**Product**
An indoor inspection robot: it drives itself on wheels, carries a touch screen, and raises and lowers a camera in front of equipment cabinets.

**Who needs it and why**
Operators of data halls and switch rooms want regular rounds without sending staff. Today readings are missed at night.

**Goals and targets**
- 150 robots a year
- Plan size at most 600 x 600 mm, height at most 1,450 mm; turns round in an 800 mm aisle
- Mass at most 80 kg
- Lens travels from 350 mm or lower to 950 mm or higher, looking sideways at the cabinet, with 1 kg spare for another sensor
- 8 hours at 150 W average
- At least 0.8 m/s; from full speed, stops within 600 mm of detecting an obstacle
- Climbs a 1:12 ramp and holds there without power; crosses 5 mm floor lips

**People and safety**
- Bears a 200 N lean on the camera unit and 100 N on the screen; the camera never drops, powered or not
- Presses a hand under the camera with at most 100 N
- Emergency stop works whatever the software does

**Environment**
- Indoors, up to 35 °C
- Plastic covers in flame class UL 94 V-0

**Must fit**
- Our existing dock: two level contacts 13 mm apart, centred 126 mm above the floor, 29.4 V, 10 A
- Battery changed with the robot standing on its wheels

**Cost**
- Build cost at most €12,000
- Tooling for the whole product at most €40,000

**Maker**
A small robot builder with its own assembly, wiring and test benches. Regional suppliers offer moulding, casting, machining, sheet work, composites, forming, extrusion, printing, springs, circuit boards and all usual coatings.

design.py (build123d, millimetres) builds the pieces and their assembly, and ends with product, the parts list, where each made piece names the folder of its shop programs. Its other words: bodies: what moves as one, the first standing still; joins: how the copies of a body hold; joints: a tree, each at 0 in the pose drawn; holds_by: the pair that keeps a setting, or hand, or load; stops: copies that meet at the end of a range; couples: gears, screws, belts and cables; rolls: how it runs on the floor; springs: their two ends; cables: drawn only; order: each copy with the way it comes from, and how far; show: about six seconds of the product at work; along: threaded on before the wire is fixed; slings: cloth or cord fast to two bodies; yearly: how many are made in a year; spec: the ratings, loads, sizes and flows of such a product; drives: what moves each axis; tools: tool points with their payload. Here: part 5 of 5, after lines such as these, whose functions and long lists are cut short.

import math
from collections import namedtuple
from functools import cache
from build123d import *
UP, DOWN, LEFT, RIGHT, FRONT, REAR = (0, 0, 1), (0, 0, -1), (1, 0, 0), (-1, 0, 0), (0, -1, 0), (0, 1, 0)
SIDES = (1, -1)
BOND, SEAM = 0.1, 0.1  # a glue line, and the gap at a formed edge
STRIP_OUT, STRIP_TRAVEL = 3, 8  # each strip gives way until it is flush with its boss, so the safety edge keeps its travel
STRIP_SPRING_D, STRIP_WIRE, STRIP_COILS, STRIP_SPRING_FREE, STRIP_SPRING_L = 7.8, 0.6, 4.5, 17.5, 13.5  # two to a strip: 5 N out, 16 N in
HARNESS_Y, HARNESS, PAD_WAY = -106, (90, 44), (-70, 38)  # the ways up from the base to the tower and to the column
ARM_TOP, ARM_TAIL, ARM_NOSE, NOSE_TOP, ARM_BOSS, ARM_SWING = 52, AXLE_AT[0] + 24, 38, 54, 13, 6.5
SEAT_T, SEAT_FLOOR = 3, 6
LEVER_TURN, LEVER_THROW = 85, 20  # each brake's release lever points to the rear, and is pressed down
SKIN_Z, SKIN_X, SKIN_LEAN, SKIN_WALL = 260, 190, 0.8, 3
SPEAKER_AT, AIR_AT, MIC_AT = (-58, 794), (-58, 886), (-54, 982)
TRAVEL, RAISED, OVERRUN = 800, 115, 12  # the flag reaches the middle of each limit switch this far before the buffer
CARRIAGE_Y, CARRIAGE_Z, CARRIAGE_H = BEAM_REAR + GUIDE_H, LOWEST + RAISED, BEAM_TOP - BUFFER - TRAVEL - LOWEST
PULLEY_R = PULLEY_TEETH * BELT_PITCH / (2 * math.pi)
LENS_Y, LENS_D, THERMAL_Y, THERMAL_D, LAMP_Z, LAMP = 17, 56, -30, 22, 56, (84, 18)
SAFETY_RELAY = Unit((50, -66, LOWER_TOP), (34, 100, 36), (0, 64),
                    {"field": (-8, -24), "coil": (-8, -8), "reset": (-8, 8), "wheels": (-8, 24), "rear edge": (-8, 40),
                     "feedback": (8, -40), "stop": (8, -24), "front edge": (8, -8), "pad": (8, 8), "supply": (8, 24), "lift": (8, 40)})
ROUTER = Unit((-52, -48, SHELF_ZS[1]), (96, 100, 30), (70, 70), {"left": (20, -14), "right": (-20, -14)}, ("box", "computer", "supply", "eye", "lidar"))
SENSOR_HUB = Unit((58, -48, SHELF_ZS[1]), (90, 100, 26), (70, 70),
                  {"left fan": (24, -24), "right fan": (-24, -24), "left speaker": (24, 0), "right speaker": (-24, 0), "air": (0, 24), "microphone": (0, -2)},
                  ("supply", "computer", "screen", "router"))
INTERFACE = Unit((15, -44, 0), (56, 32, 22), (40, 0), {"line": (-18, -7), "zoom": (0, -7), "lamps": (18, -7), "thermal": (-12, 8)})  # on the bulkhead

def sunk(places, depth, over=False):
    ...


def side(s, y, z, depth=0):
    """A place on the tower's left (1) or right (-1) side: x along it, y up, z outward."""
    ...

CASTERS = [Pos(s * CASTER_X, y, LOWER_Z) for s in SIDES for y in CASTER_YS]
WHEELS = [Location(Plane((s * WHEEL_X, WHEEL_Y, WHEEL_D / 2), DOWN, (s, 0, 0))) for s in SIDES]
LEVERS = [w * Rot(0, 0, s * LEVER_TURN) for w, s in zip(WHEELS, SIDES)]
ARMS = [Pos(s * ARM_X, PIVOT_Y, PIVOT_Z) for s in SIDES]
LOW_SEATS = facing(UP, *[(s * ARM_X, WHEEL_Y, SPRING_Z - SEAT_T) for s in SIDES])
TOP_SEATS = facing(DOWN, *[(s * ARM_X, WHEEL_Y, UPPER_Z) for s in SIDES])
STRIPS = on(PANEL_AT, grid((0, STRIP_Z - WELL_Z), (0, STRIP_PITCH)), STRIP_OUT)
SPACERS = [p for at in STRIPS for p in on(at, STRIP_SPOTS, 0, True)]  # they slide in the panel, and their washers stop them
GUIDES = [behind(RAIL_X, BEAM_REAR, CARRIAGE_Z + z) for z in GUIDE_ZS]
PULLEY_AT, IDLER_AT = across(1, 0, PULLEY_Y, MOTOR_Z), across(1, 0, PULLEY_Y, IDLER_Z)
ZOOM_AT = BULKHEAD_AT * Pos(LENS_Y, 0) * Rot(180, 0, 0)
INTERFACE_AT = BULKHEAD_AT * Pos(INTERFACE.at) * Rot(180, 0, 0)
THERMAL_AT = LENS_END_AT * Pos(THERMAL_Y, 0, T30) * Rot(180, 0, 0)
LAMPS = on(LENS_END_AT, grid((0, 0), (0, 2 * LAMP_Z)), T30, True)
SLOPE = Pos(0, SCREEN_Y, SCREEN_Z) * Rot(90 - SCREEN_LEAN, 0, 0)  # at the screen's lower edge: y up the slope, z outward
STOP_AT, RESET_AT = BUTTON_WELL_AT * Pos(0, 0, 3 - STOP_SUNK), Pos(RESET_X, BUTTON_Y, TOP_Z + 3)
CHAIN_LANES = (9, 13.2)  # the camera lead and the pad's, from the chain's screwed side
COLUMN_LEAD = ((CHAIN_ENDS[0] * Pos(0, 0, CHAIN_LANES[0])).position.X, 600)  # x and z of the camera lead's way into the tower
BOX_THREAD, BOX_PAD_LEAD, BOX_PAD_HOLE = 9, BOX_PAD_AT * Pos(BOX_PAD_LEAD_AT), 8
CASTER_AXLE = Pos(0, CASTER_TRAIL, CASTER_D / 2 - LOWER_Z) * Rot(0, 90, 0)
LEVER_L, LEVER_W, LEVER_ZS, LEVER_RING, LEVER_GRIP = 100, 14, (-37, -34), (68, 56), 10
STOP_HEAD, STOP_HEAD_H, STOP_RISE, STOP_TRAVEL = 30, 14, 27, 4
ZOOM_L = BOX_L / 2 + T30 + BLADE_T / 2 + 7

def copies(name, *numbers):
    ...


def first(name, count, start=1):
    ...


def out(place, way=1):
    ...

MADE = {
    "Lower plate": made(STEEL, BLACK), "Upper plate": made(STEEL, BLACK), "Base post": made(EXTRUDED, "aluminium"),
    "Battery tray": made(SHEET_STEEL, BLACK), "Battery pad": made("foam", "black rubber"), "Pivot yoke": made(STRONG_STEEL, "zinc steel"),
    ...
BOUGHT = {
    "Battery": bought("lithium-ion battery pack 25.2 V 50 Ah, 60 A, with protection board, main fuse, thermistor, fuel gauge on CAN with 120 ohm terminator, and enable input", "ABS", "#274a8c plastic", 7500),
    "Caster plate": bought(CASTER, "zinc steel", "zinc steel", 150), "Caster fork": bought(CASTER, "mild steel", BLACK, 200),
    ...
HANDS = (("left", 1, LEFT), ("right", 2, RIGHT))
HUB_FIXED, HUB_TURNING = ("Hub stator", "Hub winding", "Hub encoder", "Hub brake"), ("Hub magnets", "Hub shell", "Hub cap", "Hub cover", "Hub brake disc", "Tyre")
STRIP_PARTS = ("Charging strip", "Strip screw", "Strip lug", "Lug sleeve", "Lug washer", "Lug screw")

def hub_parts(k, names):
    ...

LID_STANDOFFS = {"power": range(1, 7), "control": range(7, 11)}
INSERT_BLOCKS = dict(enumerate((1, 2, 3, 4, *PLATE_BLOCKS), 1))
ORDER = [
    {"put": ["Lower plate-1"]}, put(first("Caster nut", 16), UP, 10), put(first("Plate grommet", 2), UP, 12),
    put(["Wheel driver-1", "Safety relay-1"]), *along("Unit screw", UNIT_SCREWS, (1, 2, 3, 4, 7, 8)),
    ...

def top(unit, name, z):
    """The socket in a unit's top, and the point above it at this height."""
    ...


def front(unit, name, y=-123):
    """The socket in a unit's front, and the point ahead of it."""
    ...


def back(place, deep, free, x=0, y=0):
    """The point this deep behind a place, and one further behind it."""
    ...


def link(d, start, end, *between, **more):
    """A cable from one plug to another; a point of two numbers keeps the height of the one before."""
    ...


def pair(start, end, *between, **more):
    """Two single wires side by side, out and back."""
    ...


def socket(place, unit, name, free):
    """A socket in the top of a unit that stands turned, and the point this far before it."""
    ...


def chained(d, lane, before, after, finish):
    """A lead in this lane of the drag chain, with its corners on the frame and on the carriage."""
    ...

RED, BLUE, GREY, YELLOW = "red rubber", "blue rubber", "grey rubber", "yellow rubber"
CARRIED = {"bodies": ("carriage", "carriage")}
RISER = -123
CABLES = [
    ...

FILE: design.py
    link(3.5, top(SENSOR_HUB, "air", 860), back(side(-1, *AIR_AT, SKIN_WALL + BOND), 19, 30), finish=GREY),
    link(3.5, top(SENSOR_HUB, "microphone", 982), back(side(-1, *MIC_AT, SKIN_WALL + BOND), 14, 30), finish=GREY),
    # camera box: Ethernet with its 12 V, and the pad's lead, both chain cables for a bend of 7.5 diameters; the chain gives them 8.4 and 12.7
    chained(4.5, CHAIN_LANES[0], [*front(ROUTER, "box"), (COLUMN_LEAD[0], RISER, COLUMN_LEAD[1])], [(-5, 113), (-5, 152), (-58, 152), *socket(INTERFACE_AT, INTERFACE, "line", 46)[::-1]], BLUE),
    chained(3, CHAIN_LANES[1], [*top(SAFETY_RELAY, "pad", 173), (0, -19, 173), (-40, 8, 186), (*PAD_WAY, 186), (*PAD_WAY, 560)], [(0.5, 111), (0.5, 160), *back(BOX_PAD_LEAD, -BOND, 63)[::-1]], YELLOW),
    link(3, back(THERMAL_AT, 30, 28, 8), socket(INTERFACE_AT, INTERFACE, "thermal", 33), (-45, 164, CARRIAGE_Z + 27), finish=GREY, **CARRIED),
    link(3, [(ZOOM_AT * Pos(-2, y, 50)).position for y in (25, 37)], socket(INTERFACE_AT, INTERFACE, "zoom", 10)[:1], finish=BLUE, **CARRIED),
    *pair(back(LAMPS[0], 9.1, 30, LENS_Y), socket(INTERFACE_AT, INTERFACE, "lamps", 52), **CARRIED),
    *pair(back(LAMPS[1], 9.1, 40, LENS_Y), socket(INTERFACE_AT, INTERFACE, "lamps", 24), (-54, 230.2), (-54, 230.2, CARRIAGE_Z + 42), **CARRIED)]

product = {
    "name": "Indoor inspection robot with a camera lift",
    "yearly": 150,
    "pieces": {**{name: {"folder": name.lower().replace(" ", "_"), **piece} for name, piece in MADE.items()}, **BOUGHT},
    "bodies": {
        "frame": ["Lower plate-1"],
        **{f"{hand} arm": [f"Swing arm-{k}", f"Axle cap-{k}", f"Spring seat-{k}", f"Low seat screw-{k}", *first("Bush", 2, 2 * k - 1), *first("Axle screw", 4, 4 * k - 3), *hub_parts(k, HUB_FIXED)]
           for hand, k, _ in HANDS},
        **{f"{hand} wheel": hub_parts(k, HUB_TURNING) for hand, k, _ in HANDS},
        **{f"{hand} brake lever": [f"Brake lever-{k}"] for hand, k, _ in HANDS},
        **{f"strip {k}": [*(f"{name}-{k}" for name in STRIP_PARTS), *first("Strip spacer", 2, 2 * k - 1), *first("Strip washer", 2, 2 * k - 1)] for k in (1, 2)},
        **{f"caster fork {k}": [f"Caster fork-{k}"] for k in range(1, 5)},
        **{f"caster wheel {k}": [f"Caster wheel-{k}", f"Caster tyre-{k}"] for k in range(1, 5)},
        "drive pulley": ["Lift shaft-1", "Drive pulley-1", "Set screw-1"],
        "idler": ["Idler wheel-1"],
        "stop head": ["Stop head-1"],
        "carriage": ["Carriage plate-1", "Slot blade-1", "Camera box-1", "Vent end-1", "Lens end-1", "Bulkhead-1", "Zoom camera-1", "Zoom lens-1", "Thermal camera-1", "Chain end-2", "Chain head screw-1",
                     *first("Guide block", 2), *first("Guide screw", 8), *first("Blade screw", 4), *first("Lamp bar", 2), *first("End screw", 12), *first("Zoom screw", 4),
                     *first("Thermal screw", 2), *first("Box screw", 2), *first("Bulkhead screw", 4), "Camera interface-1", *first("Interface screw", 2), "Box pad-1",
                     *first("Zoom washer", 4), *first("Rivet nut", 4), "Limit flag-1", *first("Flag washer", 2), *first("Flag screw", 2), "Chain bracket-1", *first("Chain bracket screw", 2)]},
    "joins": [
        ["Skirt-1", "Deck-1", "weld"], ["Rear skirt-1", "Rear deck-1", "weld"],  # TIG, ground flush
        *[[f"Yoke cheek-{k}", f"Pivot yoke-{k}", "weld"] for k in (1, 2)],  # MAG, in a jig; the pin's holes are reamed in line afterwards
        *[[f"Hatch tongue-{k}", f"Hatch-{(k + 1) // 2}", "weld"] for k in range(1, 5)],  # tacked along its edges
        *[[f"Bush-{k}", f"Swing arm-{(k + 1) // 2}", "press"] for k in range(1, 5)],
        *[[f"Caster tyre-{k}", f"Caster wheel-{k}", "press"] for k in range(1, 5)],  # cast onto the wheel by the caster's maker
        ["Zoom lens-1", "Zoom camera-1", "press"],  # mounted by the camera's maker
        ["Drag chain-1", "Chain end-1", "snap"], ["Drag chain-1", "Chain end-2", "snap"],
        *[[f"Sonar ring-{k}", f"Sonar-{(k + 1) // 2}", "press"] for k in range(1, 9)],
        *[[name, sheet, "press"] for sheet, names in (
            ("Rear skirt-1", first("Panel stud", 4)), ("Lower plate-1", first("Caster nut", 16)), ("Pedestal-1", first("Pedestal nut", 4) + first("Cover nut", 2)),
            ("Top plate-1", first("Tie nut", 2)), ("Column face-1", first("Face nut", 12)), ("Head stay-1", ["Stay nut-1"]),
            ("Deck-1", first("Deck nut", 4)), ("Lift beam-1", first("Fork dowel", 2)), ("Camera box-1", first("Rivet nut", 4)),
            *[(f"Hatch ledge-{k}", first("Hatch nut", 2, 2 * k - 1)) for _, k, _ in HANDS],
            *[(f"{board.capitalize()} lid-1", copies("Standoff", *numbers)) for board, numbers in LID_STANDOFFS.items()]) for name in names],
        *[[f"Shelf nut-{k}", "Lower shelf-1" if k in (1, 2, 5, 6) else "Upper shelf-1", "press"] for k in range(1, 9)],
        *[[f"Insert-{k}", f"Bezel block-{b}", "press"] for k, b in INSERT_BLOCKS.items()],  # knurled, and set with heat
        ["Main switch-1", "Rear panel-1", "snap"], ["Service socket-1", "Left skin-1", "snap"],
        *[[a, b, "glue"] for a, b in (
            ("Battery pad-1", "Lower plate-1"), ("Battery pad-2", "Lower plate-1"), ("Light band-1", "Skirt-1"), ("Box pad-1", "Camera box-1"),
            *[two for k in (1, 2) for two in ((f"Drop pocket-{k}", "Skirt-1"), (f"Drop sensor-{k}", f"Drop pocket-{k}"), (f"Rear light band-{k}", "Rear skirt-1"))],
            ("Safety edge-1", "Bumper carrier-1"), ("Safety edge-2", "Bumper carrier-2"), ("Dock receiver-1", "Rear panel-1"),
            ("Left skin-1", "Right skin-1"), ("Air sensor-1", "Right skin-1"), ("Microphone-1", "Right skin-1"),
            *[(f"{name}-1", f"{hand.capitalize()} skin-1") for name in ("Front insert", "Camera carrier", "Seam strap") for hand, *_ in HANDS],
            *[(f"{name}-{k}", f"{hand.capitalize()} skin-1") for name in ("Hatch ledge", "Side trim", "Speaker") for hand, k, _ in HANDS],
            *[(name, "Bezel-1") for name in (*first("Bezel block", 6), "Button well-1", "Face camera-1")], *[(name, "Lens end-1") for name in first("Lamp bar", 2)],
            *[(name, "Column head-1") for name in first("Aerial", 2)])]],
    "joints": [
        *[{"name": f"{hand} suspension", "type": "hinge", "on": "frame", "moves": f"{hand} arm", "at": ARMS[k - 1].position, "axis": LEFT, "range": [-ARM_SWING, ARM_SWING]} for hand, k, _ in HANDS],
        *[{"name": f"{hand} wheel", "type": "hinge", "on": f"{hand} arm", "moves": f"{hand} wheel", "at": WHEELS[k - 1].position, "axis": LEFT} for hand, k, _ in HANDS],
        *[{"name": f"{hand} brake release", "type": "hinge", "on": f"{hand} arm", "moves": f"{hand} brake lever", "at": sunk(LEVERS, -LEVER_ZS[0])[k - 1].position, "axis": RIGHT,
           "range": [0, LEVER_THROW], "holds_by": [f"Brake lever-{k}", f"Hub brake-{k}"]} for hand, k, _ in HANDS],
        *[{"name": f"strip {k}", "type": "slide", "on": "frame", "moves": f"strip {k}", "at": at.position, "axis": FRONT, "range": [0, STRIP_TRAVEL]} for k, at in enumerate(STRIPS, 1)],
        *[{"name": f"caster swivel {k}", "type": "hinge", "on": "frame", "moves": f"caster fork {k}", "at": c.position, "axis": UP} for k, c in enumerate(CASTERS, 1)],
        *[{"name": f"caster roll {k}", "type": "hinge", "on": f"caster fork {k}", "moves": f"caster wheel {k}", "at": (c * CASTER_AXLE).position, "axis": LEFT} for k, c in enumerate(CASTERS, 1)],
        {"name": "lift", "type": "slide", "on": "frame", "moves": "carriage", "at": GUIDES[0].position, "axis": UP, "range": [-RAISED, TRAVEL - RAISED]},
        {"name": "drive pulley", "type": "hinge", "on": "frame", "moves": "drive pulley", "at": PULLEY_AT.position, "axis": LEFT},
        {"name": "idler", "type": "hinge", "on": "frame", "moves": "idler", "at": IDLER_AT.position, "axis": LEFT},
        {"name": "stop button", "type": "slide", "on": "frame", "moves": "stop head", "at": (STOP_AT * Pos(0, 0, STOP_RISE)).position, "axis": DOWN, "range": [0, STOP_TRAVEL]}],
    "stops": [
        {"joint": "lift", "at": -RAISED, "between": ["Carriage plate-1", "Buffer-5"]}, {"joint": "lift", "at": TRAVEL - RAISED, "between": ["Carriage plate-1", "Buffer-6"]},
        *[{"joint": f"strip {k}", "at": at, "between": [name, "Rear panel-1"]} for k in (1, 2) for at, name in ((0, f"Strip washer-{2 * k}"), (STRIP_TRAVEL, f"Charging strip-{k}"))],
        *[{"joint": f"{hand} brake release", "at": at, "between": [f"Brake lever-{k}", f"Hub brake-{k}"]} for hand, k, _ in HANDS for at in (0, LEVER_THROW)],
        {"joint": "stop button", "at": STOP_TRAVEL, "between": ["Stop head-1", "Stop body-1"]},
        *[{"joint": f"{hand} suspension", "at": way * ARM_SWING, "between": [f"Swing arm-{k}", f"Buffer-{2 * k - (way > 0)}"]} for hand, k, _ in HANDS for way in SIDES]],
    "couples": [
        {"follows": "drive pulley", "drive": "lift", "ratio": math.degrees(1 / PULLEY_R), "between": ["Drive pulley-1", "Carriage plate-1"], "belt": "Belt-1"},
        {"follows": "idler", "drive": "drive pulley", "ratio": 1, "between": ["Idler wheel-1", "Drive pulley-1"], "belt": "Belt-1"}],
    "springs": [
        *[{"copy": f"Spring-{k}", "from": ["frame", sunk(TOP_SEATS, -SEAT_T)[k - 1].position], "to": [f"{hand} arm", sunk(LOW_SEATS, -SEAT_T)[k - 1].position]} for hand, k, _ in HANDS],
        *[{"copy": f"Strip spring-{k}", "from": ["frame", (at * Pos(0, 0, STRIP_SPRING_L)).position], "to": [f"strip {(k + 1) // 2}", at.position]} for k, at in enumerate(SPACERS, 1)]],
    "slings": [["Drag chain-1", "frame", "carriage"]],  # a chain of links that rolls in a bow and is never taut
    "rolls": {"along": FRONT, "wheels": [*[[f"{hand} wheel", f"Tyre-{k}"] for hand, k, _ in HANDS], *[[f"caster roll {k}", f"Caster tyre-{k}"] for k in range(1, 5)]]},
    "drives": [
        # 1 m/s forward, 0.6 down a ramp; 0.08 m/s in reverse, where only the safety edge guards it: 3 mm to trip, 5 of delay and 2.2 of braking, of the edge's free 11.8.
        # The brakes hold 107 N, nearly twice the pull of a 1:12 ramp. With both release levers down, a dead robot rolls at a push of about 20 N
        *[{"joint": f"{hand} wheel", "by": [f"Hub stator-{k}", f"Hub magnets-{k}"], "rated": 5, "peak": 12, "speed": 765, "brake": True} for hand, k, _ in HANDS],
        # 0.64 N m (1.9 peak) x 5 x 0.95 on the pulley's pitch radius. The brake closes at every halt and holds 400 N, so it bears a lean on the box.
        # Over the last 120 mm to the deck the box sinks at 20 mm/s, with its force limited to 90 N, weight included; it stops within 1 of the pad's 5 mm of overtravel
        {"joint": "lift", "by": ["Lift servo-1", "Lift shaft-1"], "rated": 190, "peak": 560, "speed": 300, "brake": True}],
    "tools": [{"on": "Camera box-1", "at": (ZOOM_AT * Pos(0, 0, ZOOM_L)).position, "payload_kg": 1}],
    "cables": CABLES,
    "order": ORDER,
    "show": [{"move": {"roll": 300}, "seconds": 1.2}, {"move": {"lift": TRAVEL - RAISED - OVERRUN}, "seconds": 2.3}, {"light": True, "seconds": 0.4},
             {"move": {"lift": 0}, "seconds": 2.3}, {"move": {"roll": 600}, "seconds": 1.2}],
    "spec": {"grams": 71300, "size": [531, 596, 1278], "volts": 25.2, "watts": 150, "run_hours": 8,
             "loads": [{"on": "Camera box-1", "newtons": 200, "way": DOWN}, {"on": "Screen glass-1", "newtons": 100, "way": out(SLOPE, -1)}]},  # a hand that leans on box or screen
}
